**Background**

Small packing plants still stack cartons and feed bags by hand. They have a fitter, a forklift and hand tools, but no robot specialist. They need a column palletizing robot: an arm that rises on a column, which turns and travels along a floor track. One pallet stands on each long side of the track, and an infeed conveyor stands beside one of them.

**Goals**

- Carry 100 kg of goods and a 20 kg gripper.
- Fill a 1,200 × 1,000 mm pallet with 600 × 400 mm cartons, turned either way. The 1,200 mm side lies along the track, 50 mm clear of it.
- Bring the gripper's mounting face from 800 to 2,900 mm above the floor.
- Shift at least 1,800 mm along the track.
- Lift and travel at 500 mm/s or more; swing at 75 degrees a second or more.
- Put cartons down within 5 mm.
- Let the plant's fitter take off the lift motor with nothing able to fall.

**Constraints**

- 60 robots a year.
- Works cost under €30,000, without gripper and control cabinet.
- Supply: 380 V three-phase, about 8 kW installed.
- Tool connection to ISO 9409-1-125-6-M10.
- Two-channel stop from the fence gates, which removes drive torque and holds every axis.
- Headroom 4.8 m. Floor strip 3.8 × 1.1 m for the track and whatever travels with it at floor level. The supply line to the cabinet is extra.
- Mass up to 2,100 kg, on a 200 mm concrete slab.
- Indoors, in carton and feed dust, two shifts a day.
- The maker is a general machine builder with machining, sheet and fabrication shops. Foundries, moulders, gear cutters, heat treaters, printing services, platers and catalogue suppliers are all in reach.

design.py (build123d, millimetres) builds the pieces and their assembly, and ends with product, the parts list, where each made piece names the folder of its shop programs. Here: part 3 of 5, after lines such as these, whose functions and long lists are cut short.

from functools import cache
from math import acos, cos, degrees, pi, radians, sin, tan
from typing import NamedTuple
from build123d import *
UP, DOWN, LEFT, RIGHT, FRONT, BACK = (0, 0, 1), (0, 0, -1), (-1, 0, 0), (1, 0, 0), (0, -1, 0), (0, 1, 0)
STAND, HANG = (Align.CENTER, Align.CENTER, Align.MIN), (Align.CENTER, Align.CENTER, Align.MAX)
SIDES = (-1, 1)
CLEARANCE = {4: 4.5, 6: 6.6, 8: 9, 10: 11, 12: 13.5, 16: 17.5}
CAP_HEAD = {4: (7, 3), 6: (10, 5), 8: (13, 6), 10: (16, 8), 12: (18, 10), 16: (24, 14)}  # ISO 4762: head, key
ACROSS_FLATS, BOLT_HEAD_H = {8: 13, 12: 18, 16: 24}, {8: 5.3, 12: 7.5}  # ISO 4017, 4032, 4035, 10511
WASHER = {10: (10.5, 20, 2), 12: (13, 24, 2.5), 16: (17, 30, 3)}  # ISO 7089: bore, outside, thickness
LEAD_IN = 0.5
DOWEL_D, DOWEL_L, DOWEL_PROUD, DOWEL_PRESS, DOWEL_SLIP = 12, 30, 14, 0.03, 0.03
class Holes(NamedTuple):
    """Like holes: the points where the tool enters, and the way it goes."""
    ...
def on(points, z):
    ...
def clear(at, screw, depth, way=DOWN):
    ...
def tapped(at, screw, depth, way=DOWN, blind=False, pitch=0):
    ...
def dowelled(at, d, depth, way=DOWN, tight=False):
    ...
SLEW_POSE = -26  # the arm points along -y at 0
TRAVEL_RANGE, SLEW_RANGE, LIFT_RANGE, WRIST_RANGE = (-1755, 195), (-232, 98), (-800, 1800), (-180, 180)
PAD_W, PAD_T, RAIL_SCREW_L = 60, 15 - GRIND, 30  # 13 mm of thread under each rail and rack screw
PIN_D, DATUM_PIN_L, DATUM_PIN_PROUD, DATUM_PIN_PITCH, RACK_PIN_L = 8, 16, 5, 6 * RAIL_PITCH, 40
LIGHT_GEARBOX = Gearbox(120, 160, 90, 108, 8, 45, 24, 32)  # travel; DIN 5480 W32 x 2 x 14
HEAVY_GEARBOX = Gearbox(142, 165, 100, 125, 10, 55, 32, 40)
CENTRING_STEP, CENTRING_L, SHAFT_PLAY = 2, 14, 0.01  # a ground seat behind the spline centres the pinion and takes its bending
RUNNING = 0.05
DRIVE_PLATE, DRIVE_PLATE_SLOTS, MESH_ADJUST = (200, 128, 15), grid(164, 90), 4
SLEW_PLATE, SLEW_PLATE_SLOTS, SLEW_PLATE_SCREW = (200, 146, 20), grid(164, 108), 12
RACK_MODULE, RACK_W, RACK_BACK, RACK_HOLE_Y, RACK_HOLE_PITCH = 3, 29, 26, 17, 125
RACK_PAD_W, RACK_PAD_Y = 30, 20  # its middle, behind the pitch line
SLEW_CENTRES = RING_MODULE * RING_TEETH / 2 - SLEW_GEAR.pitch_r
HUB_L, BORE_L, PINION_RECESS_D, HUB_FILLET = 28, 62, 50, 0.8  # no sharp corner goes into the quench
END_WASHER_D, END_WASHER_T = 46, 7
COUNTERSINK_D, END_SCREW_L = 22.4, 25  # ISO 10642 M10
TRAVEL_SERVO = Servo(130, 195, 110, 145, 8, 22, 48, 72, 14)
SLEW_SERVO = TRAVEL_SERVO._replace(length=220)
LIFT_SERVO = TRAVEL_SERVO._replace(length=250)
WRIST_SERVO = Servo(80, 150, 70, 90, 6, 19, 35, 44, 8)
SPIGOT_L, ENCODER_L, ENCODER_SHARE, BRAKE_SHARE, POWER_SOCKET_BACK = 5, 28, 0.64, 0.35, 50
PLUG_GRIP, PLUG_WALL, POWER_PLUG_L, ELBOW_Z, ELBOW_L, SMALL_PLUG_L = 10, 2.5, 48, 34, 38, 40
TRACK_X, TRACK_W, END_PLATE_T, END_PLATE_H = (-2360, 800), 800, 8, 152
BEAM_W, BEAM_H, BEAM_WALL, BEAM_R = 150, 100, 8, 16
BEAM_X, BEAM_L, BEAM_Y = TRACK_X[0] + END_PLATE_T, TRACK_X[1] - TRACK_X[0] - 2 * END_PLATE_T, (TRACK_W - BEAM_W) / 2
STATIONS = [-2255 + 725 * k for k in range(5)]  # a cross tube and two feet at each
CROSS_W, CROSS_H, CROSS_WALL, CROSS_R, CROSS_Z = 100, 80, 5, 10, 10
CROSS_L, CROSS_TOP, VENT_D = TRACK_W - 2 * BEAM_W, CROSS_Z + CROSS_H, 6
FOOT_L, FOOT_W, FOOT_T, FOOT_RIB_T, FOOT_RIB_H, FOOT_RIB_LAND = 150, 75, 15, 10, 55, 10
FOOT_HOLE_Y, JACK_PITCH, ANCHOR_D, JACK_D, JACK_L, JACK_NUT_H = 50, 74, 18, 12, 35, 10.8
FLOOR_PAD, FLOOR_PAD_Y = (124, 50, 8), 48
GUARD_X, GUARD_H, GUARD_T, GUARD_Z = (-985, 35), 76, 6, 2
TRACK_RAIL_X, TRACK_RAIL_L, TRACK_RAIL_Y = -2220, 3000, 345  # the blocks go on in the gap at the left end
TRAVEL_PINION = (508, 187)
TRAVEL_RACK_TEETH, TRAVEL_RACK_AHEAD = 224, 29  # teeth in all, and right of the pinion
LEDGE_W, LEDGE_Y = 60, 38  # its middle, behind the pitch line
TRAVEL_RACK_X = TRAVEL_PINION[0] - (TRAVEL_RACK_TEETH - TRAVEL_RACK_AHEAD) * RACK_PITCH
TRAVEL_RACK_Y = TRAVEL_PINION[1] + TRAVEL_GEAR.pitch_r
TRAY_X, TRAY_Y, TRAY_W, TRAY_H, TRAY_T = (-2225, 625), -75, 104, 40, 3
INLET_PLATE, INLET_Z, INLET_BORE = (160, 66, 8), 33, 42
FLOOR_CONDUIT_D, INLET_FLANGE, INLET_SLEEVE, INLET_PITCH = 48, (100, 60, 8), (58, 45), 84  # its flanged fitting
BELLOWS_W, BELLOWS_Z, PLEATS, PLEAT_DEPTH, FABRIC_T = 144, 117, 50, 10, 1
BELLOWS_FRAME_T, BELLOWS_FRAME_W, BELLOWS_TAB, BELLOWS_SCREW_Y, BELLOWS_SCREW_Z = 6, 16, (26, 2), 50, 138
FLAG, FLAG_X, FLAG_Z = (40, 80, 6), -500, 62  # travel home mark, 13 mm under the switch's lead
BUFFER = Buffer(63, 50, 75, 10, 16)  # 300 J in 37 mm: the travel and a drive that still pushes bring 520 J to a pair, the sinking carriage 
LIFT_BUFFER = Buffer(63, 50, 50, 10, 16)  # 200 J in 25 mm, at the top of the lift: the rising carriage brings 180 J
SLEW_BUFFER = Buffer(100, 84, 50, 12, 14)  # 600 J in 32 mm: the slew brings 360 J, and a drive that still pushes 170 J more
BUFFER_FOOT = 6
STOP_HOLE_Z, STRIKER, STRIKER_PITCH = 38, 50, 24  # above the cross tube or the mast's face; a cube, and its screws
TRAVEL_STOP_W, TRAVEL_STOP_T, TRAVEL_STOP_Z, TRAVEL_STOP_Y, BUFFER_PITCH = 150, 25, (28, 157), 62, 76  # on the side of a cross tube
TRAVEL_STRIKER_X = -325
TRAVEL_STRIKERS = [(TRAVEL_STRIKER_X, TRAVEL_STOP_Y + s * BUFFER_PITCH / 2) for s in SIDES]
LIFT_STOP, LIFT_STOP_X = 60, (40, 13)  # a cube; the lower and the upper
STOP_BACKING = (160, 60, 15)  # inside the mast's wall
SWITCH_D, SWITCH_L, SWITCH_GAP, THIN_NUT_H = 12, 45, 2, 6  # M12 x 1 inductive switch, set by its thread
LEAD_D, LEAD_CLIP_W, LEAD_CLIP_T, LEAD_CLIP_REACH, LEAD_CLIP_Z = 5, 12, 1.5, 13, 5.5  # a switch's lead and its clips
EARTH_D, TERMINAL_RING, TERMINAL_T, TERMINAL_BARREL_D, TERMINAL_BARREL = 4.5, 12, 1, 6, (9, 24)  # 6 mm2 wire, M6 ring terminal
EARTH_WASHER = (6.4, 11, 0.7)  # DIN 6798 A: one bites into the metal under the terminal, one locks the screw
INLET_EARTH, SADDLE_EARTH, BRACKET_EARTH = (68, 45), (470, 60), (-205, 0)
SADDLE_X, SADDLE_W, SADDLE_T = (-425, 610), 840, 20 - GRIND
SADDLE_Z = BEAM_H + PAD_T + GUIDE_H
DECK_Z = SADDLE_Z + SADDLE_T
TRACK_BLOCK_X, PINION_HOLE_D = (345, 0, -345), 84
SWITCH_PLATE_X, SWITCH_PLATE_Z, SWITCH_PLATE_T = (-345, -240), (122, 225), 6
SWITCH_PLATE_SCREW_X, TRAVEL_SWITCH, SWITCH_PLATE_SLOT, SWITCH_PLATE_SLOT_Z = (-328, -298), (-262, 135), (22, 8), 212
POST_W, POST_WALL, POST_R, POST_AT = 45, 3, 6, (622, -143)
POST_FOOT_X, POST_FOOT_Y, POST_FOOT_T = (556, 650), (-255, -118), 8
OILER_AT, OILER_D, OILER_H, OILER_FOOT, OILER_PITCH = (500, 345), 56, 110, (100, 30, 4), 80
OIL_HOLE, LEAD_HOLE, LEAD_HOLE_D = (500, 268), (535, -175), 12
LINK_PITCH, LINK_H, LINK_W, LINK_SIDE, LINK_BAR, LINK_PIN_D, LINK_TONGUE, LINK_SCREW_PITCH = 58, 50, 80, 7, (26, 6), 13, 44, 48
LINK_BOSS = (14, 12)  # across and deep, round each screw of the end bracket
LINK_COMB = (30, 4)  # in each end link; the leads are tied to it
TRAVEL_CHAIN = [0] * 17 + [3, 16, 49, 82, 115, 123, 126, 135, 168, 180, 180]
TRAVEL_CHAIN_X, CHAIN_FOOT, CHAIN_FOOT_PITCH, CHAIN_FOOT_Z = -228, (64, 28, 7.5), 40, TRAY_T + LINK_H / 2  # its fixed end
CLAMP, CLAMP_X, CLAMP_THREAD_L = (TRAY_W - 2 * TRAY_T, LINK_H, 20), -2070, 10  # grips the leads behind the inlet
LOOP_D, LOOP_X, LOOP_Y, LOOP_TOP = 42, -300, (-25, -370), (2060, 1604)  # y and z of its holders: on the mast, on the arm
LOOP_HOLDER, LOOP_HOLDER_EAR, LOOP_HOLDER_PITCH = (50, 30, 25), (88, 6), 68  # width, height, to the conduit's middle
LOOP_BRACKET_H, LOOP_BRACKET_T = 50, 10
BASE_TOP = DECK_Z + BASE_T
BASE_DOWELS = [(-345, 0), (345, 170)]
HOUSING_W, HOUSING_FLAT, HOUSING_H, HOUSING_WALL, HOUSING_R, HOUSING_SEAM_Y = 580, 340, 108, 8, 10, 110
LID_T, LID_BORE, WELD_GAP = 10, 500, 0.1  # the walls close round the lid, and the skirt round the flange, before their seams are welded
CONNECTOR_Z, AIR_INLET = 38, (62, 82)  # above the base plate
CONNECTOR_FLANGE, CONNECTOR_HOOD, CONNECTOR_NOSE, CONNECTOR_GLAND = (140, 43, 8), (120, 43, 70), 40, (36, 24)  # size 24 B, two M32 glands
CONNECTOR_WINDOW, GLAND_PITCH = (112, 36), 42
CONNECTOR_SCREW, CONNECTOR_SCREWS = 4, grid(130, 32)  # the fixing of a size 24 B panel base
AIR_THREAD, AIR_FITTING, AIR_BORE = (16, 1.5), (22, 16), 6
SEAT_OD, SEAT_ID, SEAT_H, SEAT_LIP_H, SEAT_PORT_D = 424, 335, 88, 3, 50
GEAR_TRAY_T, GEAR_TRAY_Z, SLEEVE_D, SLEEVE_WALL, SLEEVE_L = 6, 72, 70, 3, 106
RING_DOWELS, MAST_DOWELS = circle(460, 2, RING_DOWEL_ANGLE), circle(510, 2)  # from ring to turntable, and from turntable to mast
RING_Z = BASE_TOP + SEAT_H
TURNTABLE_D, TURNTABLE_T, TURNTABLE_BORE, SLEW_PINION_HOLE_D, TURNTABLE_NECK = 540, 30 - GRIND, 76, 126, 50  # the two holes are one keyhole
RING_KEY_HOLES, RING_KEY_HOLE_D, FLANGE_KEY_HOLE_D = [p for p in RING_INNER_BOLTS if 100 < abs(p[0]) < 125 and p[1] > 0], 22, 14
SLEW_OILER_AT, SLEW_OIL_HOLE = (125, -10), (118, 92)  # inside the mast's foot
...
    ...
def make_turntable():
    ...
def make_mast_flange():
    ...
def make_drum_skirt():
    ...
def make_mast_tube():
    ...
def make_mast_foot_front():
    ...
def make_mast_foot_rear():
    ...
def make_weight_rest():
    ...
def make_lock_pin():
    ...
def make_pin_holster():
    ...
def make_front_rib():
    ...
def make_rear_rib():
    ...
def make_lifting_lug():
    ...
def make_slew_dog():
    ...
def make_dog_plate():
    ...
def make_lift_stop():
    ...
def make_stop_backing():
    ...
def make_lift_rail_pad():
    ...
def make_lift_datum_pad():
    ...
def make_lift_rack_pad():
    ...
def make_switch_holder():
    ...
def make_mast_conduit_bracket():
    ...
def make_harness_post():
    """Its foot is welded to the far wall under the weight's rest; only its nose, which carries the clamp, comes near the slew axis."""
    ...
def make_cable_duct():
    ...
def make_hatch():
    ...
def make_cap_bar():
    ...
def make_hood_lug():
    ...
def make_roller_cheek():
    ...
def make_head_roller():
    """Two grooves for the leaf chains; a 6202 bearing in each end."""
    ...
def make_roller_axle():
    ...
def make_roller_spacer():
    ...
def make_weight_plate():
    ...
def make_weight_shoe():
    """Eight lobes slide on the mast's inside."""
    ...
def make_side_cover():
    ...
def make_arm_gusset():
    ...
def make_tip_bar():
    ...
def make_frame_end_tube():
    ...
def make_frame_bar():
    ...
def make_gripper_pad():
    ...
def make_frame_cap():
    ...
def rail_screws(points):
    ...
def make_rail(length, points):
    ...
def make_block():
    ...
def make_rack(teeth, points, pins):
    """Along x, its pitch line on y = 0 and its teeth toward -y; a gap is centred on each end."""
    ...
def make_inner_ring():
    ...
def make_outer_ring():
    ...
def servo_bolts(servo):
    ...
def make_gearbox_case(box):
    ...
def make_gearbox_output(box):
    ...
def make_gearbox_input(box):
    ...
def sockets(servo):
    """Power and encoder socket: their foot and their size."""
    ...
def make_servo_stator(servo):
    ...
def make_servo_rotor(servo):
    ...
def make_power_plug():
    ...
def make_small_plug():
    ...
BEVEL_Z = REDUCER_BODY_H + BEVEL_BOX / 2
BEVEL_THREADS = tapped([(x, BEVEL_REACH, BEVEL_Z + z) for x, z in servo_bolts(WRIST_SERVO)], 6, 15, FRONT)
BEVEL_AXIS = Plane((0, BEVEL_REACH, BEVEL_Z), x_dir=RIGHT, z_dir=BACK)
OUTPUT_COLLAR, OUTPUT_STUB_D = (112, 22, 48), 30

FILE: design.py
def make_reducer_case():
    """A cycloidal reducer with its own main bearing, and a bevel stage on top."""
    with BuildPart() as case:
        round_step(REDUCER_D - 0.02, 0, REDUCER_BODY_H)
        round_step(REDUCER_FLANGE[0], WRIST_SEAT_T, WRIST_SEAT_T + REDUCER_FLANGE[1])
        with BuildSketch(Plane.XY.offset(REDUCER_BODY_H)):
            between(about(BEVEL_BOX), (-BEVEL_BOX / 2, BEVEL_REACH), 3)
        extrude(amount=BEVEL_BOX)
        round_step(REDUCER_OUTPUT_D + RUNNING, 0, OUTPUT_COLLAR[1], Mode.SUBTRACT)
        round_step(OUTPUT_COLLAR[0] + RUNNING, OUTPUT_COLLAR[1] - RUNNING, OUTPUT_COLLAR[2] + RUNNING, Mode.SUBTRACT)
        round_step(OUTPUT_STUB_D + 1, OUTPUT_COLLAR[2], BEVEL_Z, Mode.SUBTRACT)
        with Locations(BEVEL_AXIS):
            Cylinder((BEVEL_SHAFT_D + RUNNING) / 2, BEVEL_REACH + OUTPUT_STUB_D / 2 + 1, align=HANG, mode=Mode.SUBTRACT)
            Cylinder(WRIST_SERVO.spigot / 2 + 0.01, SPIGOT_L + 1, align=HANG, mode=Mode.SUBTRACT)
        drill(REDUCER_THREADS, BEVEL_THREADS)
    return case.part


def make_reducer_output():
    with BuildPart() as output:
        round_step(REDUCER_OUTPUT_D, 0, OUTPUT_COLLAR[1])
        round_step(*OUTPUT_COLLAR)
        round_step(OUTPUT_STUB_D, OUTPUT_COLLAR[2], BEVEL_Z - BEVEL_SHAFT_D / 2 - 0.5)
        round_step(REDUCER_RECESS[0], 0, REDUCER_RECESS[1], Mode.SUBTRACT)
        drill(OUTPUT_THREADS, dowelled(on(OUTPUT_PIN, 0), OUTPUT_PIN_SIZE[0], OUTPUT_PIN_PROUD + 2, UP))
    return output.part


def make_reducer_input():
    with BuildPart() as shaft:
        round_step(BEVEL_SHAFT_D, -BEVEL_REACH - OUTPUT_STUB_D / 2, -SPIGOT_L - 3)
        round_step(WRIST_SERVO.shaft, -WRIST_SERVO.shaft_l - 2, 0, Mode.SUBTRACT)
    return shaft.part


# ================================================================ bought: covers, chains, fittings
BELLOWS_L, BELLOWS_H = SADDLE_X[0] - BEAM_X, DECK_Z - BELLOWS_Z
BELLOWS_THREADS = tapped([(0, s * BELLOWS_SCREW_Y, BELLOWS_SCREW_Z - BELLOWS_Z) for s in SIDES], 6, BELLOWS_FRAME_T, RIGHT)


def pleats(inset):
    """All that lies under the pleated skin, so far inside it."""
    step = (BELLOWS_L - 2 * BELLOWS_FRAME_T) / PLEATS / 2
    folds = [(BELLOWS_FRAME_T + k * step, inset + PLEAT_DEPTH * (k % 2)) for k in range(2 * PLEATS + 1)]
    with BuildPart() as room:
        with BuildSketch():
            Polygon(*[(x, dip - BELLOWS_W / 2) for x, dip in folds], *[(x, BELLOWS_W / 2 - dip) for x, dip in folds[::-1]], align=None)
        extrude(amount=BELLOWS_H)
        with BuildSketch(Plane.XZ):
            Polygon(*[(x, BELLOWS_H - dip) for x, dip in folds], (folds[-1][0], BELLOWS_H + 1), (folds[0][0], BELLOWS_H + 1), align=None)
        extrude(amount=BELLOWS_W, both=True, mode=Mode.SUBTRACT)
    return room.part


def make_pleated_cover():
    skin, hollow = pleats(0), pleats(FABRIC_T)
    with BuildPart() as cover:
        add(skin)
        add(hollow, mode=Mode.SUBTRACT)
    return cover.part


def make_cover_end_frame():
    return bar(BELLOWS_FRAME_T, BELLOWS_W, BELLOWS_H, [BELLOWS_THREADS])


def make_cover_saddle_frame():
    with BuildPart() as end:
        with BuildSketch(Plane.YZ):
            between(about(BELLOWS_W), (0, BELLOWS_H))
            Rectangle(BELLOWS_W - 2 * BELLOWS_FRAME_W, 2 * (BELLOWS_H - BELLOWS_FRAME_W), mode=Mode.SUBTRACT)
        extrude(amount=-BELLOWS_FRAME_T)
        with BuildSketch(Plane.XY.offset(BELLOWS_H)):
            between((-BELLOWS_FRAME_T, BELLOWS_TAB[0]), about(BELLOWS_W))
        extrude(amount=BELLOWS_TAB[1])
        drill(clear([(BELLOWS_TAB[0] / 2, s * BELLOWS_SCREW_Y, BELLOWS_H + BELLOWS_TAB[1]) for s in SIDES], 6, BELLOWS_TAB[1]))
    return end.part


CHAIN_END = chain_pins(TRAVEL_CHAIN)[-1]
CHAIN_THREADS = tapped([(CHAIN_END[0], CHAIN_END[1] + LINK_H / 2, s * LINK_SCREW_PITCH / 2) for s in SIDES], 6, LINK_BOSS[1], FRONT)
CHAIN_FOOT_THREADS = tapped([(s * CHAIN_FOOT_PITCH / 2, 0, 0) for s in SIDES], 6, CHAIN_FOOT[2], UP)


def make_drag_chain():
    # Its last link is screwed under the post head, its first is pinned in the two feet on the tray, and in use the links roll.
    pins, bar_v = chain_pins(TRAVEL_CHAIN), (LINK_H - LINK_BAR[1]) / 2
    links = [Location(((a[0] + b[0]) / 2, (a[1] + b[1]) / 2), heading) for a, b, heading in zip(pins, pins[1:], TRAVEL_CHAIN)]
    with BuildPart() as chain:
        with BuildSketch(Plane.XY.offset(LINK_W / 2 - LINK_SIDE), Plane.XY.offset(-LINK_W / 2)):
            with Locations(*links):
                SlotCenterToCenter(LINK_PITCH, LINK_H)
        extrude(amount=LINK_SIDE)
        with BuildSketch():
            with Locations(*[link * Pos(0, s * bar_v) for link in links for s in SIDES]):
                Rectangle(*LINK_BAR)
            with Locations((CHAIN_END[0], CHAIN_END[1] + bar_v)):
                Rectangle(LINK_TONGUE, LINK_BAR[1])
            with Locations(links[0], links[-1]):
                Rectangle(*LINK_COMB)
        extrude(amount=LINK_W / 2 - 1, both=True)
        with BuildSketch(Plane.XY.offset(LINK_W / 2), Plane.XY.offset(-LINK_W / 2 - 1)):
            with Locations(*pins):
                Circle(LINK_PIN_D / 2)
        extrude(amount=1)
        with Locations(*[Plane(at, z_dir=BACK) for at in CHAIN_THREADS.at]):
            Cylinder(LINK_BOSS[0] / 2, LINK_BOSS[1], align=HANG)
        drill(CHAIN_THREADS)
    return chain.part


def make_drag_chain_foot():
    eye = Holes([(0, 0, 0)], LINK_PIN_D + 4 * RUNNING, CHAIN_FOOT[2], UP)
    return plate(about(CHAIN_FOOT[0]), about(CHAIN_FOOT[1]), CHAIN_FOOT[2], [CHAIN_FOOT_THREADS, eye], radius=4)


CLAMP_THREADS = [tapped([(s * CLAMP[0] / 2, 0, 0)], 6, CLAMP_THREAD_L, (-s, 0, 0)) for s in SIDES]


def make_lead_clamp():
    with BuildPart() as clamp:
        with BuildSketch():
            RectangleRounded(*CLAMP[:2], 3)
            for name, lane in CHAIN_LANES.items():
                with Locations(lane):
                    Circle(LEADS[name] / 2, mode=Mode.SUBTRACT)
        extrude(amount=CLAMP[2] / 2, both=True)
        drill(*CLAMP_THREADS)
    return clamp.part


INLET_FITTING_HOLES = clear([(s * INLET_PITCH / 2, 0, INLET_FLANGE[2]) for s in SIDES], 6, INLET_FLANGE[2])


def make_inlet_fitting():
    with BuildPart() as fitting:
        with BuildSketch():
            RectangleRounded(*INLET_FLANGE[:2], 6)
        extrude(amount=INLET_FLANGE[2])
        round_step(INLET_SLEEVE[0], 0, INLET_SLEEVE[1])
        round_step(FLOOR_CONDUIT_D, INLET_FLANGE[2], INLET_SLEEVE[1], Mode.SUBTRACT)
        round_step(INLET_BORE - 1, 0, INLET_FLANGE[2], Mode.SUBTRACT)
        drill(INLET_FITTING_HOLES)
    return fitting.part


LOOP_HOLDER_HOLES = clear([(s * LOOP_HOLDER_PITCH / 2, 0, LOOP_HOLDER_EAR[1]) for s in SIDES], 6, LOOP_HOLDER_EAR[1])


def make_conduit_holder():
    width, height, middle = LOOP_HOLDER
    with BuildPart() as holder:
        with BuildSketch(Plane.XZ):
            between(about(LOOP_HOLDER_EAR[0]), (0, LOOP_HOLDER_EAR[1]))
            between(about(width), (0, middle))
            with Locations((0, middle)):
                Circle(width / 2)
                Circle(LOOP_D / 2, mode=Mode.SUBTRACT)
        extrude(amount=height / 2, both=True)
        drill(LOOP_HOLDER_HOLES)
    return holder.part


CONNECTOR_L = CONNECTOR_FLANGE[2] + CONNECTOR_HOOD[2] + CONNECTOR_NOSE + CONNECTOR_GLAND[1]
CONNECTOR_HOLES = clear(on(CONNECTOR_SCREWS, CONNECTOR_FLANGE[2]), CONNECTOR_SCREW, CONNECTOR_FLANGE[2])


def make_connector():
    """A heavy-duty connector: panel base, hood, and a gland each for power and signals."""
    shoulder = CONNECTOR_FLANGE[2] + CONNECTOR_HOOD[2]
    with BuildPart() as connector:
        with BuildSketch(Plane.XY.offset(shoulder)):
            RectangleRounded(*CONNECTOR_HOOD[:2], 6)
        with BuildSketch(Plane.XY.offset(shoulder + CONNECTOR_NOSE)):
            RectangleRounded(GLAND_PITCH + CONNECTOR_GLAND[0] + 4, CONNECTOR_GLAND[0] + 4, 6)
        loft()
        with BuildSketch():
            RectangleRounded(*CONNECTOR_HOOD[:2], 6)
        extrude(amount=shoulder)
        with BuildSketch():
            RectangleRounded(*CONNECTOR_FLANGE[:2], 4)
        extrude(amount=CONNECTOR_FLANGE[2])
        with Locations(*[(s * GLAND_PITCH / 2, 0, CONNECTOR_L) for s in SIDES]):
            Cylinder(CONNECTOR_GLAND[0] / 2, CONNECTOR_GLAND[1], align=HANG)
        drill(CONNECTOR_HOLES)
    return connector.part


def make_air_bulkhead():
    with BuildPart() as fitting:
        round_step(AIR_THREAD[0], -AIR_FITTING[1], AIR_FITTING[1])
        hexagon_step(AIR_FITTING[0], 0, AIR_FITTING[1] / 2)
        round_step(AIR_BORE, -AIR_FITTING[1], AIR_FITTING[1], Mode.SUBTRACT)
    return fitting.part


def make_conduit_fitting():
    with BuildPart() as fitting:
        round_step(CONDUIT_THREAD[0], -2 * ARM_WALL, 0)
        round_step(FITTING[0], 0, FITTING[1])
        round_step(FITTING_BORE, -2 * ARM_WALL, FITTING[1], Mode.SUBTRACT)
    return fitting.part


def make_gripper_plug():
    d, length = GRIPPER_PLUG_SIZE
    return turned([(0, 0), (d / 2 - 3, 0), (d / 2, length / 4), (d / 2, length), (0, length)])


def make_cabinet_plug():
    with BuildPart() as plug:
        round_step(CABINET_GLAND[0], 0, CABINET_GLAND[1])
        with BuildSketch(Plane.XY.offset(CABINET_GLAND[1])):
            RectangleRounded(*CABINET_HOOD[:2], 8)
        extrude(amount=CABINET_HOOD[2])
    return plug.part


def make_blanking_plug():
    shank, rim = (FLANGE_KEY_HOLE_D + GROMMET_GRIP) / 2, FLANGE_KEY_HOLE_D / 2 + 1
    return turned([(0, -GROMMET_L), (shank, -GROMMET_L), (shank, 0), (rim, 0), (rim - LEAD_IN, 1), (0, 1)])


def make_grommet(hole, length):
    """It is pushed in, tight, up to its rim."""
    bore, outside, rim = hole / 2 - GROMMET_WALL, (hole + GROMMET_GRIP) / 2, hole / 2 + GROMMET_WALL
    return turned([(bore, -length), (outside, -length), (outside, 0), (rim, 0), (rim, GROMMET_WALL), (bore, GROMMET_WALL)])


def harness_bores(places, depth):
    """A bore for each lead of the slew harness, so deep each way; the leads run along the z of each place."""
    for name, lane in HARNESS_LANES.items():
        with Locations(*[at * Pos(*lane) for at in places]):
            Cylinder(HARNESS_LEADS[name] / 2, 2 * depth, mode=Mode.SUBTRACT)


def make_seat_grommet():
    """It is pushed in, tight, up to its rim, and so closes on the leads."""
    with BuildPart() as grommet:
        round_step(SEAT_PORT_D + GROMMET_GRIP, -GROMMET_L, 0)
        round_step(SEAT_PORT_D + 2 * GROMMET_WALL, 0, GROMMET_WALL)
        harness_bores([Rot(180, 0, 0)], GROMMET_L)
    return grommet.part


def make_harness_clamp():
    with BuildPart() as clamp:
        with BuildSketch():
            between((DROP_X - TWIN_CLAMP_W / 2, TWIN_CLAMP_W / 2), about(TWIN_CLAMP_W), 3)
        extrude(amount=TWIN_CLAMP_H)
        with Locations(*[Plane((x, -TWIN_CLAMP_W / 2, TWIN_CLAMP_H / 2), z_dir=FRONT) for x in PEG_X]):
            Cylinder(PEG_D / 2, PEG_L, align=STAND)
        chamfer(clamp.edges().group_by(Axis.Y)[0], LEAD_IN)
        harness_bores([leg * Rot(0, 0, HARNESS_CLOCK) for leg in (Location(), Pos(DROP_X, 0) * Rot(0, 180, 0))], TWIN_CLAMP_H)
        drill(TWIN_CLAMP_HOLES)
    return clamp.part


def make_lead_clip(d=LEAD_D, width=LEAD_CLIP_W, reach=LEAD_CLIP_REACH, height=LEAD_CLIP_Z):
    with BuildPart() as clip:
        with BuildSketch(Plane.XZ):
            between((-width / 2, reach), (0, LEAD_CLIP_T))
            with Locations((reach, height)):
                Circle(height - 0.5)
                Circle(d / 2, mode=Mode.SUBTRACT)
        extrude(amount=width / 2, both=True)
        round_step(CLEARANCE[6], 0, LEAD_CLIP_T, Mode.SUBTRACT)
    return clip.part


def make_earth_terminal():
    start, end = TERMINAL_BARREL
    with BuildPart() as terminal:
        with BuildSketch():
            Circle(TERMINAL_RING / 2)
            between((0, end), about(TERMINAL_BARREL_D - 1))
            Circle(CLEARANCE[6] / 2, mode=Mode.SUBTRACT)
        extrude(amount=TERMINAL_T)
        with Locations(Plane((start, 0, TERMINAL_BARREL_D / 2 + TERMINAL_T / 2), z_dir=RIGHT)):
            Cylinder(TERMINAL_BARREL_D / 2, end - start, align=STAND)
    return terminal.part


def make_earth_washer():
    bore, outside, thickness = EARTH_WASHER
    return turned([(bore / 2, 0), (outside / 2, 0), (outside / 2, thickness), (bore / 2, thickness)])


def make_buffer(size):
    stud, foot = size.thread / 2, size.d / 2
    return turned([(0, -size.stud), (stud, -size.stud), (stud, 0), (foot, 0), (foot, BUFFER_FOOT), (size.tip_d / 2, size.length), (0, size.length)])


def make_diamond_pin():
    """Its collar stands on z = 0."""
    (d, length), (collar, collar_h) = TOOL_PIN_SIZE, TOOL_PIN_COLLAR
    with BuildPart() as piece:
        round_step(d - 2 * SHAFT_PLAY, collar_h, collar_h + length / 2)
        chamfer(piece.edges().sort_by(Axis.Z)[-1], 2 * LEAD_IN)
        Box(TOOL_PIN_FLATS, d, length, align=STAND, mode=Mode.INTERSECT)
        round_step(collar, 0, collar_h)
        round_step(d, -length / 2, 0)
    return piece.part


def make_switch():
    """It senses at z = 0; its lead leaves at the top."""
    with BuildPart() as switch:
        round_step(SWITCH_D, 0, SWITCH_L)
    return switch.part


OILER_HOLES = clear([(s * OILER_PITCH / 2, 0, OILER_FOOT[2]) for s in SIDES], 6, OILER_FOOT[2])


def make_lubricator():
    with BuildPart() as oiler:
        round_step(OILER_D, 0, OILER_H)
        fillet(oiler.edges().sort_by(Axis.Z)[-1], 10)
        Box(*OILER_FOOT, align=STAND)
        drill(OILER_HOLES)
    return oiler.part


def make_chain_anchor():
    with BuildPart() as anchor:
        round_step(12, 0, ANCHOR_STUD)
        with Locations((0, 0, ANCHOR_STUD)):
            Box(*ANCHOR_HEAD, align=STAND)
    return anchor.part


# ================================================================ standard parts
@cache
def cap_screw(d, length):
    head, key = CAP_HEAD[d]
    with BuildPart() as screw:
        round_step(head, 0, d)
        round_step(d, -length, 0)
        hexagon_step(key, 0.45 * d, d, Mode.SUBTRACT)
    return screw.part

@cache
def button_screw(length):
    """ISO 7380 M6."""
    with BuildPart() as screw:
        with BuildSketch(Plane.XZ):
            with BuildLine():
                Polyline((2.1, 3.3), (0, 3.3), (0, -length), (3, -length), (3, 0), (5.25, 0), (5.25, 0.5))
                RadiusArc((5.25, 0.5), (2.1, 3.3), -6)
            make_face()
        revolve(axis=Axis.Z)
        hexagon_step(4, 1.3, 3.3, Mode.SUBTRACT)
    return screw.part


def countersunk_screw(length):
    """ISO 10642 M10."""
    with BuildPart() as screw:
        round_step(10, -length, 0)
        Cone(5, COUNTERSINK_D / 2, COUNTERSINK_D / 2 - 5, align=HANG)
        hexagon_step(6, -4.4, 0, Mode.SUBTRACT)
    return screw.part


def washer(d):
    bore, outside, thickness = WASHER[d]
    return turned([(bore / 2, 0), (outside / 2, 0), (outside / 2, thickness), (bore / 2, thickness)])


def hexagon_bolt(d, length):
    with BuildPart() as bolt:
        hexagon_step(ACROSS_FLATS[d], 0, BOLT_HEAD_H[d])
        round_step(d, -length, 0)
    return bolt.part


@cache
def nut(d, height, hexagon_h):
    with BuildPart() as piece:
        hexagon_step(ACROSS_FLATS[d], 0, hexagon_h)
        round_step(ACROSS_FLATS[d] - 1.4, 0, height)
        round_step(d, 0, height, Mode.SUBTRACT)
    return piece.part


@cache
def pin(d, z0, z1):
    with BuildPart() as piece:
        round_step(d, z0, z1)
        chamfer(piece.edges().filter_by(GeomType.CIRCLE), d / 20)
    return piece.part


def bearing_ring(inside, outside):
    with BuildPart() as ring:
        round_step(outside, 0, BEARING[2])
        round_step(inside, 0, BEARING[2], Mode.SUBTRACT)
    return ring.part


def e_clip():
    groove, outside, thickness = CLIP
    with BuildPart() as clip:
        with BuildSketch():
            Circle(outside / 2)
            Circle(groove / 2, mode=Mode.SUBTRACT)
            Rectangle(outside, groove - 1, align=(Align.MIN, Align.CENTER), mode=Mode.SUBTRACT)
        extrude(amount=thickness)
    return clip.part


# ================================================================ places
def frame(origin, z, x=None):
    return Plane(origin, x_dir=x, z_dir=z).location


def heads(place, row):
    """Where the screws of a row of holes sit."""
    depth = row.seat[1] if row.seat else 0
    return [place * frame(Vector(p) + Vector(row.way) * depth, -Vector(row.way)) for p in row.at]


def spots(place, points, z):
    return [place * Pos(x, y, z) for x, y in points]


def dowels(place, points):
    """Pressed into the face that a plate is set on."""
    return spots(place, points, DOWEL_PROUD - DOWEL_L)


def point(place, p=(0, 0, 0)):
    return (place * Pos(p)).position


def way(place, direction=UP):
    return point(place, direction) - place.position


WORLD, MAST = Location(), Rot(0, 0, SLEW_POSE)


def facing(x, y, z):
    """A plate upright on the mast, its top face toward the arm."""
    return MAST * frame((x, y, z), FRONT, RIGHT)


def upright(x, y, z):
    """A bar that runs up the mast, its top face toward the arm."""
    return MAST * frame((x, y, z), FRONT, UP)


def sidelong(x, y, z):
    return frame((x, y, z), FRONT, RIGHT)


FEET = [frame((x, s * TRACK_W / 2, FLOOR_PAD[2]), UP, (s, 0, 0)) for s in SIDES for x in STATIONS]
JACKS = [at for foot in FEET for at in heads(foot, FOOT_HOLES[0])]
TRACK_RAILS = [Pos(TRACK_RAIL_X, s * TRACK_RAIL_Y, BEAM_H + PAD_T) for s in SIDES]
TRAVEL_RACK = Pos(TRAVEL_RACK_X, TRAVEL_RACK_Y, BEAM_H + PAD_T)
TRAY = Pos(TRAY_X[0], TRAY_Y, CROSS_TOP)
COVERS = [Pos(BEAM_X, s * BEAM_Y, BELLOWS_Z) for s in SIDES]
LEFT_ENDS = [frame((BEAM_X, s * BEAM_Y, 0), LEFT, FRONT) for s in SIDES]
INLET = frame((TRAY_X[0], TRAY_Y, CROSS_TOP), LEFT, FRONT)
INLET_FITTING = INLET * Pos(0, INLET_Z, INLET_PLATE[2])
CLAMP_AT = frame((CLAMP_X, *TRAVEL_PINS[0][1:]), RIGHT, BACK)
TRAVEL_STOPS = [frame((TRAVEL_STRIKER_X + end + s * (STRIKER / 2 + BUFFER.length + TRAVEL_STOP_T), TRAVEL_STOP_Y, 0), (-s, 0, 0), (0, -s, 0)) for s, end in zip(SIDES, TRAVEL_RANGE)]
TRAVEL_BUFFERS = [at for stop in TRAVEL_STOPS for at in heads(stop, TRAVEL_STOP_HOLES[0])]
TRAVEL_CHAIN_AT = sidelong(*TRAVEL_PINS[0])

SADDLE = Pos(0, 0, SADDLE_Z)
SWITCH_PLATE = sidelong(0, -SADDLE_W / 2, 0)
POST_HEAD = Pos(0, 0, DECK_Z + POST_FOOT_T + POST_L)
LEAD_CLIPS = [frame((*at, SADDLE_Z), DOWN, toward) for at, toward in zip(LEAD_CLIP_SCREWS, (BACK, BACK, LEFT, LEFT))]
BASE, HOUSING = Pos(0, 0, DECK_Z), Pos(0, 0, BASE_TOP)
MAST_CONNECTOR = frame((HOUSING_W / 2, 0, BASE_TOP + CONNECTOR_Z), RIGHT, BACK)
AIR_BULKHEAD = HOUSING * frame((HOUSING_W / 2, *AIR_INLET), RIGHT)
HAND_COVER_AT, SLEEVE = HOUSING * HAND_FLAT.location, HOUSING * Pos(0, 0, GEAR_TRAY_Z)
SEAT_MOUTH = frame((SEAT_OD / 2, 0, PORT_Z), RIGHT, UP)
STOP_POST = HOUSING * Rot(0, 0, STOP_POST_ANGLE) * frame((STOP_POST_R, STOP_POST_W / 2, 0), FRONT, UP)
STOP_HEAD = HOUSING * Rot(0, 0, STOP_POST_ANGLE - 90) * Pos(0, STOP_POST_R, STOP_POST_H)
SLEW_BUFFERS = [at for row in STOP_HEAD_HOLES for at in heads(STOP_HEAD, row)]
RING = Pos(0, 0, RING_Z)

TURNTABLE, FLANGE, MAST_FOOT, TUBE, CAP = (MAST * Pos(0, 0, z) for z in (TURNTABLE_Z, FLANGE_Z, MAST_Z, TUBE_Z, MAST_TOP))
LIFT_RAILS = [upright(s * LIFT_RAIL_X, FACE_Y - PAD_T, LIFT_RAIL_Z) for s in SIDES]
LIFT_RACK = upright(LIFT_RACK_X, FACE_Y - PAD_T, LIFT_RACK_Z)
LIFT_STOPS = [
    MAST * frame((x, FACE_Y, CARRIAGE_Z + v + end + s * (STRIKER / 2 + size.length + LIFT_STOP)), FRONT, (0, 0, -s))
    for s, x, v, end, size in zip(SIDES, LIFT_STOP_X, STRIKER_V, LIFT_RANGE, (BUFFER, LIFT_BUFFER))
]
LIFT_BUFFERS = [at for stop in LIFT_STOPS for at in heads(stop, LIFT_STOP_HOLES[0])]
DOG = MAST * Rot(0, 0, DOG_ANGLE)
DUCT = MAST * frame((-MAST_W / 2, HARNESS_PORT[0], DUCT_Z[0]), LEFT, UP)
HARNESS_POST, HARNESS_CLAMP = facing(0, -TWIN_CLAMP_W / 2, 0), MAST * Pos(0, 0, TWIST_TOP)
HARNESS_CLIP = HARNESS_POST * frame((*HARNESS_CLIP_SCREW, 0), DOWN, LEFT)
HATCH_AT = MAST * frame((0, MAST_D / 2, 0), BACK, LEFT)
HOLSTER = MAST * frame((-MAST_W / 2, *HOLSTER_AT), LEFT, DOWN)
LOCK_HANDLE = HOLSTER * frame((-PIN_D / 2, 0, HOLSTER_W / 2), LEFT, BACK)
HOOD = MAST * Pos(0, 0, HOOD_Z)
LOOP_BRACKETS = [facing(0, y + LOOP_HOLDER[2] + LOOP_BRACKET_T, z) for y, z in zip(LOOP_Y, LOOP_TOP)]
LOOP_HOLDER_PLACES = [bracket * Pos(LOOP_X, 0, LOOP_BRACKET_T) for bracket in LOOP_BRACKETS]
ROLLERS = [MAST * frame((0, y, ROLLER_Z), RIGHT, BACK) for y in ROLLER_Y]
BEARINGS = [roller * Pos(0, 0, z) for roller in ROLLERS for z in (-ROLLER_L / 2, ROLLER_L / 2 - BEARING[2])]
AXLES = [roller * Pos(0, 0, -CHEEK_GAP / 2 - CHEEK_T) for roller in ROLLERS]
WEIGHT = MAST * Pos(0, 0, WEIGHT_Z)
WEIGHT_LAYERS = [0] + [SHOE_T + k * WEIGHT_PLATE[2] for k in range(1, WEIGHT_PLATES - 1)]
ANCHOR_SEATS = [MAST * Pos(s * CHAIN_X, y, z) for y, z in ((CHAIN_Y, CARRIAGE_Z + CARRIAGE_H), (0, WEIGHT_Z + WEIGHT_H)) for s in SIDES]

CARRIAGE = facing(0, CARRIAGE_Y, CARRIAGE_Z)
MOTOR_PLATE_AT = facing(0, FRONT_Y, LIFT_PINION[1])
JACK_BLOCK_PLACE = CARRIAGE * Pos(*JACK_BLOCK_AT, CARRIAGE_T)
PUSH_LINES = [CARRIAGE * frame((0, JACK_BLOCK_AT[1] + v, CARRIAGE_T + JACK_PUSH_Z), RIGHT) for v in JACK_PUSH]
SIDE_COVERS = [MAST * frame((s * CARRIAGE_W / 2, FRONT_Y, CARRIAGE_Z + CARRIAGE_H / 2), (s, 0, 0), BACK) for s in SIDES]
ARM_FLANGE_AT = facing(0, FRONT_Y, CARRIAGE_Z + ARM_FLANGE_V)
ARM = MAST * Pos(0, ROOT_Y, ARM_Z)
WRIST_COVER_AT = ARM * Pos(0, WRIST_WINDOW_Y, ARM_H / 2)
TIP = facing(0, ROOT_Y - ARM_L, ARM_Z)
FITTING_AT = ARM * frame((-ARM_W / 2, *CONDUIT_AT), LEFT, FRONT)
WRIST = MAST * Pos(0, WRIST_Y, FLOOR_Z)
TOOL = MAST * Pos(0, WRIST_Y, TOOL_Z)
TOOL_FRAME = MAST * Pos(0, WRIST_Y, FRAME_Z)
FRAME_END_Y = (FRAME_L - FRAME_TUBE) / 2

# A lubricator each for the travel rack, the slewing ring's teeth and the lift rack.
OILERS = [Pos(*OILER_AT, DECK_Z), FLANGE * Pos(*SLEW_OILER_AT) * Rot(0, 0, 90), ARM * frame((-ARM_W / 2, LIFT_OILER_Y, 0), LEFT, BACK)]

# The three main drives, each at the face of its gearbox and turned so that its pinion meshes.
DRIVE_PLATE_AT, SLEW_PLATE_AT = Pos(*TRAVEL_PINION, DECK_Z), FLANGE * Pos(0, SLEW_CENTRES)
DRIVES = {
    "Travel": DRIVE_PLATE_AT * Pos(0, 0, DRIVE_PLATE[2]),
    "Slew": SLEW_PLATE_AT * Pos(0, 0, SLEW_PLATE[2]) * Rot(0, 0, -90),
    "Lift": upright(LIFT_PINION[0], FRONT_Y - MOTOR_PLATE[2], LIFT_PINION[1]),
}
GEARBOXES = {"Travel": LIGHT_GEARBOX, "Slew": HEAVY_GEARBOX, "Lift": HEAVY_GEARBOX}
DRIVE_SLOTS, SLEW_SLOTS = spots(DRIVE_PLATE_AT, DRIVE_PLATE_SLOTS, DRIVE_PLATE[2]), spots(SLEW_PLATE_AT, SLEW_PLATE_SLOTS, SLEW_PLATE[2])
MOTOR_SLOTS = spots(MOTOR_PLATE_AT, MOTOR_PLATE_SLOTS, MOTOR_PLATE[2])
PINIONS = {name: DRIVES[name] * frame((0, 0, -box.collar_l), DOWN, RIGHT) for name, box in GEARBOXES.items()}
MOTORS = {name: DRIVES[name] * Pos(0, 0, box.length) for name, box in GEARBOXES.items()} | {"Wrist": WRIST * BEVEL_AXIS.location}
MOTORS["Slew"] *= Rot(0, 0, 90)  # its plugs lie to one side, in reach of the hatch
SERVOS = {"Travel": TRAVEL_SERVO, "Slew": SLEW_SERVO, "Lift": LIFT_SERVO, "Wrist": WRIST_SERVO}
PLUGS = {name: [MOTORS[name] * foot.offset(size[1] - PLUG_GRIP).location for foot, size in sockets(servo)] for name, servo in SERVOS.items()}

# Home switches of travel, slew and lift, each at its sensing face; and the seat of each lock nut.
SWITCHES = [
    sidelong(TRAVEL_SWITCH[0], -TRACK_W / 2 - FLAG[2] - SWITCH_GAP, TRAVEL_SWITCH[1]),
    frame((*SLEW_SWITCH, DOG_Z - SWITCH_GAP), DOWN),
    MAST * frame((-CARRIAGE_W / 2 - SIDE_COVER_T - SWITCH_GAP, *LIFT_SWITCH), LEFT),
]
SWITCH_NUTS = [
    SWITCH_PLATE * Pos(*TRAVEL_SWITCH, SWITCH_PLATE_T),
    Pos(*SLEW_SWITCH, BASE_TOP + HOUSING_H),
    MAST * frame((-MAST_W / 2 - HOLDER_ARM[1], *LIFT_SWITCH), LEFT),
]
# Track, saddle, mast and arm each have an earth screw of their own, on a spot that is masked from the paint.
EARTH_SEATS = [INLET * frame((*INLET_EARTH, 0), DOWN, RIGHT), Pos(*SADDLE_EARTH, DECK_Z)] + [at * frame((*BRACKET_EARTH, LOOP_BRACKET_T), UP, BACK) for at in LOOP_BRACKETS]
EARTHS = [at * Pos(0, 0, EARTH_WASHER[2]) for at in EARTH_SEATS]
GRIPPER_PLUG = MAST * frame((-365, -1536, 1235), (0, 0.6, -0.8))
CABINET_PLUG = frame((-3120, -310, CABINET_HOOD[1] / 2), (-0.3, -1, 0), (1, -0.3, 0))


def servo_screws(name):
    return spots(MOTORS[name], servo_bolts(SERVOS[name]), SERVOS[name].flange_t)


if __name__ == "__main__":
    beam, cross_tube, floor_pad, foot_plate, foot_rib = make_track_beam(), make_cross_tube(), make_floor_pad(), make_foot_plate(), make_foot_rib()
    left_end, right_end, travel_stop, striker = make_left_end_plate(), make_right_end_plate(), make_travel_stop(), make_striker()
    buffer, slew_buffer, earth_washer, oiler = make_buffer(BUFFER), make_buffer(SLEW_BUFFER), make_earth_washer(), make_lubricator()
    blanking_plug, weight_rest, hood_lug, gripper_pad = make_blanking_plug(), make_weight_rest(), make_hood_lug(), make_gripper_pad()
    datum_pin, rack_pin, slew_washer = pin(PIN_D, 0, DATUM_PIN_L), pin(PIN_D, 0, RACK_PIN_L), washer(SLEW_PLATE_SCREW)
    lift_stop, backing, terminal, lead_clip, slot_washer, base_washer = make_lift_stop(), make_stop_backing(), make_earth_terminal(), make_lead_clip(), washer(10), washer(16)
    grommet, lead_grommet = make_grommet(PORT_D, GROMMET_L), make_grommet(LEAD_HOLE_D, SADDLE_T)
    track_rail, lift_rail, cover = make_rail(TRACK_RAIL_L, TRACK_RAIL_HOLES), make_rail(LIFT_RAIL_L, LIFT_RAIL_HOLES), make_pleated_cover()
    end_washer, end_screw, rail_screw = make_end_washer(), countersunk_screw(END_SCREW_L), cap_screw(8, RAIL_SCREW_L)
    power_plug, small_plug, switch = make_power_plug(), make_small_plug(), make_switch()
    front_rib, rear_rib, lug, cap_bar, cheek = make_front_rib(), make_rear_rib(), make_lifting_lug(), make_cap_bar(), make_roller_cheek()
    roller, axle, spacer, clip, anchor = make_head_roller(), make_roller_axle(), make_roller_spacer(), e_clip(), make_chain_anchor()
    inner_race, outer_race = bearing_ring(BEARING[0], BEARING_SPLIT), bearing_ring(BEARING_SPLIT + RUNNING, BEARING[1])
    weight_plate, shoe, side_cover, gusset, tip_bar = make_weight_plate(), make_weight_shoe(), make_side_cover(), make_arm_gusset(), make_tip_bar()
    frame_end, frame_bar, frame_cap, jack_screw = make_frame_end_tube(), make_frame_bar(), make_frame_cap(), hexagon_bolt(JACK_D, JACK_L)
    end_frame, saddle_frame, chain_foot, holder = make_cover_end_frame(), make_cover_saddle_frame(), make_drag_chain_foot(), make_conduit_holder()
    thin_nut, lock_nut, dowel, push_screw = nut(12, THIN_NUT_H, THIN_NUT_H), nut(16, LOCK_NUT_H, 14.8), pin(DOWEL_D, 0, DOWEL_L), hexagon_bolt(8, PUSH_SCREW_L)

    assembly = Compound(children=[
        *[Pos(BEAM_X, s * BEAM_Y, 0) * beam for s in SIDES],  # Track beam
        *[frame((x, -CROSS_L / 2, CROSS_Z), UP, BACK) * cross_tube for x in STATIONS],  # Cross tube
        TRACK_RAILS[0] * Pos(0, 0, -PAD_T) * make_track_rail_pad(),  # Track rail pad-1
        TRACK_RAILS[1] * Pos(0, 0, -PAD_T) * make_track_datum_pad(),  # Track datum pad-1
        *[at * datum_pin for at in spots(TRACK_RAILS[1], TRACK_DATUM_PINS, DATUM_PIN_PROUD - DATUM_PIN_L)],  # Track datum pin
        TRAVEL_RACK * Pos(0, LEDGE_Y, -PAD_T) * make_rack_ledge(),  # Rack ledge-1
        *[at * left_end for at in LEFT_ENDS],  # Left end plate
        *[frame((BEAM_X + BEAM_L, s * BEAM_Y, 0), RIGHT, BACK) * right_end for s in SIDES],  # Right end plate
        *[at * foot_plate for at in FEET],  # Foot plate
        *[at * frame((x, 0, FOOT_T), RIGHT, BACK) * foot_rib for at in FEET for x in (-FOOT_L / 2, FOOT_L / 2 - FOOT_RIB_T)],  # Foot rib
        *[at * Pos(0, 0, -FLOOR_PAD[2]) * floor_pad for at in FEET],  # Floor pad
        *[at * Pos(0, 0, JACK_L - FOOT_T) * jack_screw for at in JACKS],  # Levelling screw
        *[at * nut(JACK_D, JACK_NUT_H, JACK_NUT_H) for at in JACKS],  # Levelling nut
        sidelong(0, -TRACK_W / 2 - FOOT_W, GUARD_Z) * make_foot_guard(),  # Foot guard-1
        TRAY * make_chain_tray(),  # Chain tray-1
        INLET * make_inlet_plate(),  # Inlet plate-1
        sidelong(FLAG_X, -TRACK_W / 2, FLAG_Z) * make_home_flag(),  # Home flag-1
        *[at * travel_stop for at in TRAVEL_STOPS],  # Travel stop
        *[at * buffer for at in TRAVEL_BUFFERS + LIFT_BUFFERS[:1]],  # Buffer
        LIFT_BUFFERS[1] * make_buffer(LIFT_BUFFER),  # Lift buffer-1
        *[at * slew_buffer for at in SLEW_BUFFERS],  # Slew buffer
        *[at * terminal for at in EARTHS],  # Earth terminal
        *[at * earth_washer for at in EARTH_SEATS],  # Contact washer
        *[at * Pos(0, 0, TERMINAL_T) * earth_washer for at in EARTHS],  # Earth lock washer
        *[at * Pos(0, 0, TERMINAL_T + EARTH_WASHER[2]) * button_screw(10) for at in EARTHS],  # Earth screw
        *[at * track_rail for at in TRACK_RAILS],  # Track rail
        *[at * rail_screw for rail in TRACK_RAILS for at in heads(rail, rail_screws(TRACK_RAIL_HOLES))],  # Track rail screw
        TRAVEL_RACK * make_rack(TRAVEL_RACK_TEETH, TRAVEL_RACK_HOLES, TRAVEL_RACK_PINS),  # Travel rack-1
        *[at * rack_pin for at in spots(TRAVEL_RACK, TRAVEL_RACK_PINS, RACK_W - RACK_PIN_L) + spots(LIFT_RACK, LIFT_RACK_PINS, RACK_W - RACK_PIN_L)],  # Rack pin
        *[at * rail_screw for at in heads(TRAVEL_RACK, rail_screws(TRAVEL_RACK_HOLES))],  # Travel rack screw
        *[Pos(x, s * TRACK_RAIL_Y, BEAM_H + PAD_T) * make_block() for x in TRACK_BLOCK_X for s in SIDES],  # Track block
        *[at * cover for at in COVERS],  # Pleated cover
        *[at * end_frame for at in COVERS],  # Cover end frame
        *[at * Pos(BELLOWS_L, 0, 0) * saddle_frame for at in COVERS],  # Cover saddle frame
        *[at * button_screw(14) for end in LEFT_ENDS for at in heads(end, END_PLATE_HOLES[0])],  # Cover end screw
        *[at * button_screw(12) for at in spots(BASE, BELLOWS_TAB_SCREWS, BELLOWS_TAB[1])],  # Cover tab screw
        INLET_FITTING * make_inlet_fitting(),  # Inlet fitting-1
        *[at * cap_screw(6, 16) for at in heads(INLET_FITTING, INLET_FITTING_HOLES)],  # Inlet screw
        CLAMP_AT * make_lead_clamp(),  # Lead clamp-1
        *[at * button_screw(10) for row in CLAMP_SCREWS for at in heads(TRAY, row)],  # Lead clamp screw
        CABINET_PLUG * make_cabinet_plug(),  # Cabinet plug-1
        TRAVEL_CHAIN_AT * make_drag_chain(),  # Drag chain-1
        *[frame((TRAVEL_CHAIN_X, TRAY_Y + s * (TRAY_W / 2 - TRAY_T), CROSS_TOP + CHAIN_FOOT_Z), (0, -s, 0), RIGHT) * chain_foot for s in SIDES],  # Drag chain foot
        *[at * button_screw(10) for row in CHAIN_FOOT_SCREWS for at in heads(TRAY, row)],  # Chain foot screw

        SADDLE * make_saddle(),  # Saddle-1
        *[at * cap_screw(10, 25) for at in heads(SADDLE, SADDLE_BLOCK_SCREWS)],  # Saddle screw
        *[frame((x - STRIKER / 2, y, SADDLE_Z), DOWN, RIGHT) * striker for x, y in TRAVEL_STRIKERS],  # Striker
        *[MAST * frame((x, CARRIAGE_Y, CARRIAGE_Z + v - STRIKER / 2), BACK, UP) * striker for x, v in zip(LIFT_STOP_X, STRIKER_V)],  # Striker

        *[at * cap_screw(10, 25) for at in heads(SADDLE, SADDLE_STRIKER_SCREWS) + heads(CARRIAGE, CARRIAGE_STRIKER_SCREWS)],  # Striker screw
        SWITCH_PLATE * make_switch_plate(),  # Switch plate-1
        *[at * cap_screw(6, 16) for at in heads(SWITCH_PLATE, SWITCH_PLATE_HOLES[0])],  # Switch plate screw
        *[at * switch for at in SWITCHES],  # Home switch
        *[at * thin_nut for at in SWITCH_NUTS],  # Switch nut
        BASE * make_post_foot(),  # Post foot-1
        frame((POST_AT[0] + POST_W / 2, POST_AT[1], DECK_Z + POST_FOOT_T), LEFT, UP) * make_chain_post(),  # Chain post-1
        POST_HEAD * make_post_head(),  # Post head-1
        *[at * cap_screw(8, 20) for at in heads(BASE, POST_FOOT_HOLES[0])],  # Post screw
        *[at * button_screw(16) for at in heads(POST_HEAD, POST_HEAD_HOLES[0])],  # Post head screw
        *[at * oiler for at in OILERS],  # Lubricator
        *[at * cap_screw(6, 12) for place in OILERS for at in heads(place, OILER_HOLES)],  # Lubricator screw
        *[at * lead_grommet for at in spots(BASE, (OIL_HOLE, LEAD_HOLE), 0) + spots(FLANGE, [SLEW_OIL_HOLE], 0)],  # Lead grommet
        *[at * lead_clip for at in LEAD_CLIPS],  # Lead clip
        *[at * Pos(0, 0, LEAD_CLIP_T) * button_screw(10) for at in LEAD_CLIPS],  # Lead clip screw

        DRIVE_PLATE_AT * make_drive_plate(),  # Drive plate-1
        SLEW_PLATE_AT * make_slew_drive_plate(),  # Slew drive plate-1
        *[at * slot_washer for at in DRIVE_SLOTS + MOTOR_SLOTS],  # Slot washer
        *[at * slew_washer for at in SLEW_SLOTS],  # Slew plate washer
        *[at * Pos(0, 0, WASHER[10][2]) * cap_screw(10, 30) for at in DRIVE_SLOTS],  # Drive plate screw
        *[at * Pos(0, 0, WASHER[SLEW_PLATE_SCREW][2]) * cap_screw(SLEW_PLATE_SCREW, 50) for at in SLEW_SLOTS],  # Slew plate screw
        *[at * cap_screw(LIGHT_GEARBOX.screw, 20) for at in heads(DRIVE_PLATE_AT, DRIVE_PLATE_HOLES[0])],  # Travel gearbox screw
        *[at * cap_screw(HEAVY_GEARBOX.screw, 25) for at in heads(SLEW_PLATE_AT, SLEW_PLATE_HOLES[0])],  # Slew gearbox screw
        *[at * cap_screw(HEAVY_GEARBOX.screw, 25) for at in heads(MOTOR_PLATE_AT, MOTOR_PLATE_HOLES[0])],  # Lift gearbox screw
        DRIVES["Travel"] * make_gearbox_case(LIGHT_GEARBOX),  # Travel gearbox case-1
        DRIVES["Travel"] * make_gearbox_output(LIGHT_GEARBOX),  # Travel gearbox output-1
        DRIVES["Travel"] * make_gearbox_input(LIGHT_GEARBOX),  # Travel gearbox input-1
        DRIVES["Slew"] * make_gearbox_case(HEAVY_GEARBOX),  # Slew gearbox case-1
        DRIVES["Slew"] * make_gearbox_output(HEAVY_GEARBOX),  # Slew gearbox output-1
        DRIVES["Slew"] * make_gearbox_input(HEAVY_GEARBOX),  # Slew gearbox input-1
        DRIVES["Lift"] * make_gearbox_case(HEAVY_GEARBOX),  # Lift gearbox case-1
        DRIVES["Lift"] * make_gearbox_output(HEAVY_GEARBOX),  # Lift gearbox output-1
        DRIVES["Lift"] * make_gearbox_input(HEAVY_GEARBOX),  # Lift gearbox input-1
        PINIONS["Travel"] * make_rack_pinion(),  # Rack pinion-1
        PINIONS["Slew"] * make_slew_pinion(),  # Slew pinion-1
        PINIONS["Lift"] * make_lift_pinion(),  # Lift pinion-1
        *[at * Pos(0, 0, BORE_L) * end_washer for at in PINIONS.values()],  # End washer
        *[at * Pos(0, 0, BORE_L + END_WASHER_T) * end_screw for at in PINIONS.values()],  # End screw with thread lock
        MOTORS["Travel"] * make_servo_stator(TRAVEL_SERVO),  # Travel servo stator-1
        MOTORS["Travel"] * make_servo_rotor(TRAVEL_SERVO),  # Travel servo rotor-1
        MOTORS["Slew"] * make_servo_stator(SLEW_SERVO),  # Slew servo stator-1
        MOTORS["Slew"] * make_servo_rotor(SLEW_SERVO),  # Slew servo rotor-1
        MOTORS["Lift"] * make_servo_stator(LIFT_SERVO),  # Lift servo stator-1
        MOTORS["Lift"] * make_servo_rotor(LIFT_SERVO),  # Lift servo rotor-1
        *[at * cap_screw(8, 30) for name in DRIVES for at in servo_screws(name)],  # Servo screw
        *[PLUGS[name][0] * power_plug for name in DRIVES],  # Power plug
        *[PLUGS[name][1] * small_plug for name in SERVOS],  # Encoder plug

        BASE * make_base_plate(),  # Base plate-1
        *[at * base_washer for at in heads(BASE, BASE_HOLES[0])],  # Base washer
        *[at * Pos(0, 0, WASHER[16][2]) * cap_screw(16, 45) for at in heads(BASE, BASE_HOLES[0])],  # Base bolt
        *[at * dowel for at in dowels(BASE, BASE_DOWELS) + dowels(ARM_FLANGE_AT, ARM_DOWELS) + dowels(TURNTABLE, RING_DOWELS) + dowels(FLANGE, MAST_DOWELS)],  # Dowel
        HOUSING * make_ring_seat(),  # Ring seat-1
        SLEEVE * make_gear_tray(),  # Gear tray-1
        SLEEVE * make_cable_sleeve(),  # Cable sleeve-1
        HOUSING * make_housing_front(),  # Housing front-1
        HOUSING * make_housing_rear(),  # Housing rear-1
        HOUSING * Pos(0, 0, HOUSING_H - LID_T) * make_housing_lid(),  # Housing lid-1
        STOP_POST * make_stop_post(),  # Stop post-1
        STOP_HEAD * make_stop_head(),  # Stop head-1
        HAND_COVER_AT * make_hand_cover(),  # Hand cover-1
        *[at * button_screw(10) for at in heads(HAND_COVER_AT, HAND_COVER_HOLES[0])],  # Hand cover screw
        MAST_CONNECTOR * make_connector(),  # Connector-1
        *[at * cap_screw(CONNECTOR_SCREW, 16) for at in heads(MAST_CONNECTOR, CONNECTOR_HOLES)],  # Connector screw
        AIR_BULKHEAD * make_air_bulkhead(),  # Air bulkhead-1
        RING * make_inner_ring(),  # Slewing ring inner-1
        *[at * cap_screw(12, 50) for at in heads(RING, RING_INNER_SCREWS)],  # Ring screw
        MAST * RING * make_outer_ring(),  # Slewing ring outer-1
        TURNTABLE * make_turntable(),  # Turntable-1
        *[at * cap_screw(12, 35) for at in heads(TURNTABLE, TURNTABLE_SCREWS)],  # Turntable screw
        SLEEVE * Pos(0, 0, SLEEVE_L) * make_grommet(SLEEVE_D - 2 * SLEEVE_WALL, TURNTABLE_T),  # Slew grommet-1

        FLANGE * make_mast_flange(),  # Mast flange-1
        *[at * cap_screw(16, 55) for at in heads(FLANGE, FLANGE_HOLES[0])],  # Mast bolt
        *[at * blanking_plug for at in heads(FLANGE, FLANGE_HOLES[1])],  # Blanking plug
        MAST_FOOT * Pos(0, 0, -SKIRT_H) * make_drum_skirt(),  # Drum skirt-1
        MAST_FOOT * make_mast_foot_front(),  # Mast foot front-1
        MAST_FOOT * make_mast_foot_rear(),  # Mast foot rear-1
        TUBE * make_mast_tube(),  # Mast tube-1
        *[MAST_FOOT * frame((s * MAST_W / 2, -RIB_Y + s * RIB_T / 2, 0), (0, -s, 0), (s, 0, 0)) * front_rib for s in SIDES],  # Front rib
        *[MAST_FOOT * frame((s * MAST_W / 2, RIB_Y + s * RIB_T / 2, 0), (0, -s, 0), (s, 0, 0)) * rear_rib for s in SIDES],  # Rear rib
        *[MAST * frame((s * (MAST_INSIDE[0] - WEIGHT_REST[1]) / 2, -WEIGHT_REST[0] / 2, WEIGHT_REST_Z), DOWN, BACK) * weight_rest for s in SIDES],  # Weight rest
        HOLSTER * make_pin_holster(),  # Pin holster-1
        LOCK_HANDLE * Pos(0, 0, LOCK_HANDLE_Z - LOCK_PIN_L) * make_lock_pin(),  # Lock pin-1
        LOCK_HANDLE * frame((-LOCK_HANDLE_L / 2, 0, 0), RIGHT) * pin(PIN_D, 0, LOCK_HANDLE_L),  # Lock pin handle-1
        *[MAST * frame((s * MAST_W / 2, s * LUG_T / 2, LUG_Z), (0, -s, 0), (s, 0, 0)) * lug for s in SIDES],  # Lifting lug
        DOG * sidelong(0, DOG_T / 2, 0) * make_slew_dog(),  # Slew dog-1
        DOG * Pos(0, 0, MAST_Z) * make_dog_plate(),  # Dog plate-1
        *[at * lift_stop for at in LIFT_STOPS],  # Lift stop
        *[at * Pos((LIFT_STOP - STOP_BACKING[0]) / 2, 0, -MAST_WALL - STOP_BACKING[2]) * backing for at in LIFT_STOPS],  # Stop backing
        LIFT_RAILS[0] * Pos(0, 0, -PAD_T) * make_lift_datum_pad(),  # Lift datum pad-1
        LIFT_RAILS[1] * Pos(0, 0, -PAD_T) * make_lift_rail_pad(),  # Lift rail pad-1
        *[at * datum_pin for at in spots(LIFT_RAILS[0], LIFT_DATUM_PINS, DATUM_PIN_PROUD - DATUM_PIN_L)],  # Lift datum pin
        LIFT_RACK * Pos(0, RACK_PAD_Y, -PAD_T) * make_lift_rack_pad(),  # Lift rack pad-1
        MAST * Pos(-MAST_W / 2, 0, LIFT_SWITCH[1] - HOLDER_T / 2) * make_switch_holder(),  # Switch holder-1
        LOOP_BRACKETS[0] * make_mast_conduit_bracket(),  # Mast conduit bracket-1
        *[at * lift_rail for at in LIFT_RAILS],  # Lift rail
        *[at * rail_screw for rail in LIFT_RAILS for at in heads(rail, rail_screws(LIFT_RAIL_HOLES))],  # Lift rail screw
        LIFT_RACK * make_rack(LIFT_RACK_TEETH, LIFT_RACK_HOLES, LIFT_RACK_PINS),  # Lift rack-1
        *[at * rail_screw for at in heads(LIFT_RACK, rail_screws(LIFT_RACK_HOLES))],  # Lift rack screw
        MAST * frame((-MAST_W / 2, *HARNESS_PORT), LEFT) * grommet,  # Grommet-1
        HARNESS_POST * make_harness_post(),  # Harness post-1
        HARNESS_CLAMP * make_harness_clamp(),  # Harness clamp-1
        *[at * cap_screw(6, 55) for at in heads(HARNESS_CLAMP, TWIN_CLAMP_HOLES)],  # Harness clamp screw
        HARNESS_CLIP * make_lead_clip(HARNESS_D, HARNESS_CLIP_W, HARNESS_CLIP_REACH, TWIN_CLAMP_W / 2),  # Harness clip-1
        HARNESS_CLIP * Pos(0, 0, LEAD_CLIP_T) * button_screw(10),  # Harness clip screw with thread lock-1
        DUCT * make_cable_duct(),  # Cable duct-1
        *[at * button_screw(10) for at in heads(DUCT, DUCT_HOLES[0])],  # Duct screw
        HATCH_AT * make_hatch(),  # Hatch-1
        *[at * button_screw(10) for at in heads(HATCH_AT, HATCH_HOLES[0])],  # Hatch screw
        *[at * holder for at in LOOP_HOLDER_PLACES],  # Conduit holder
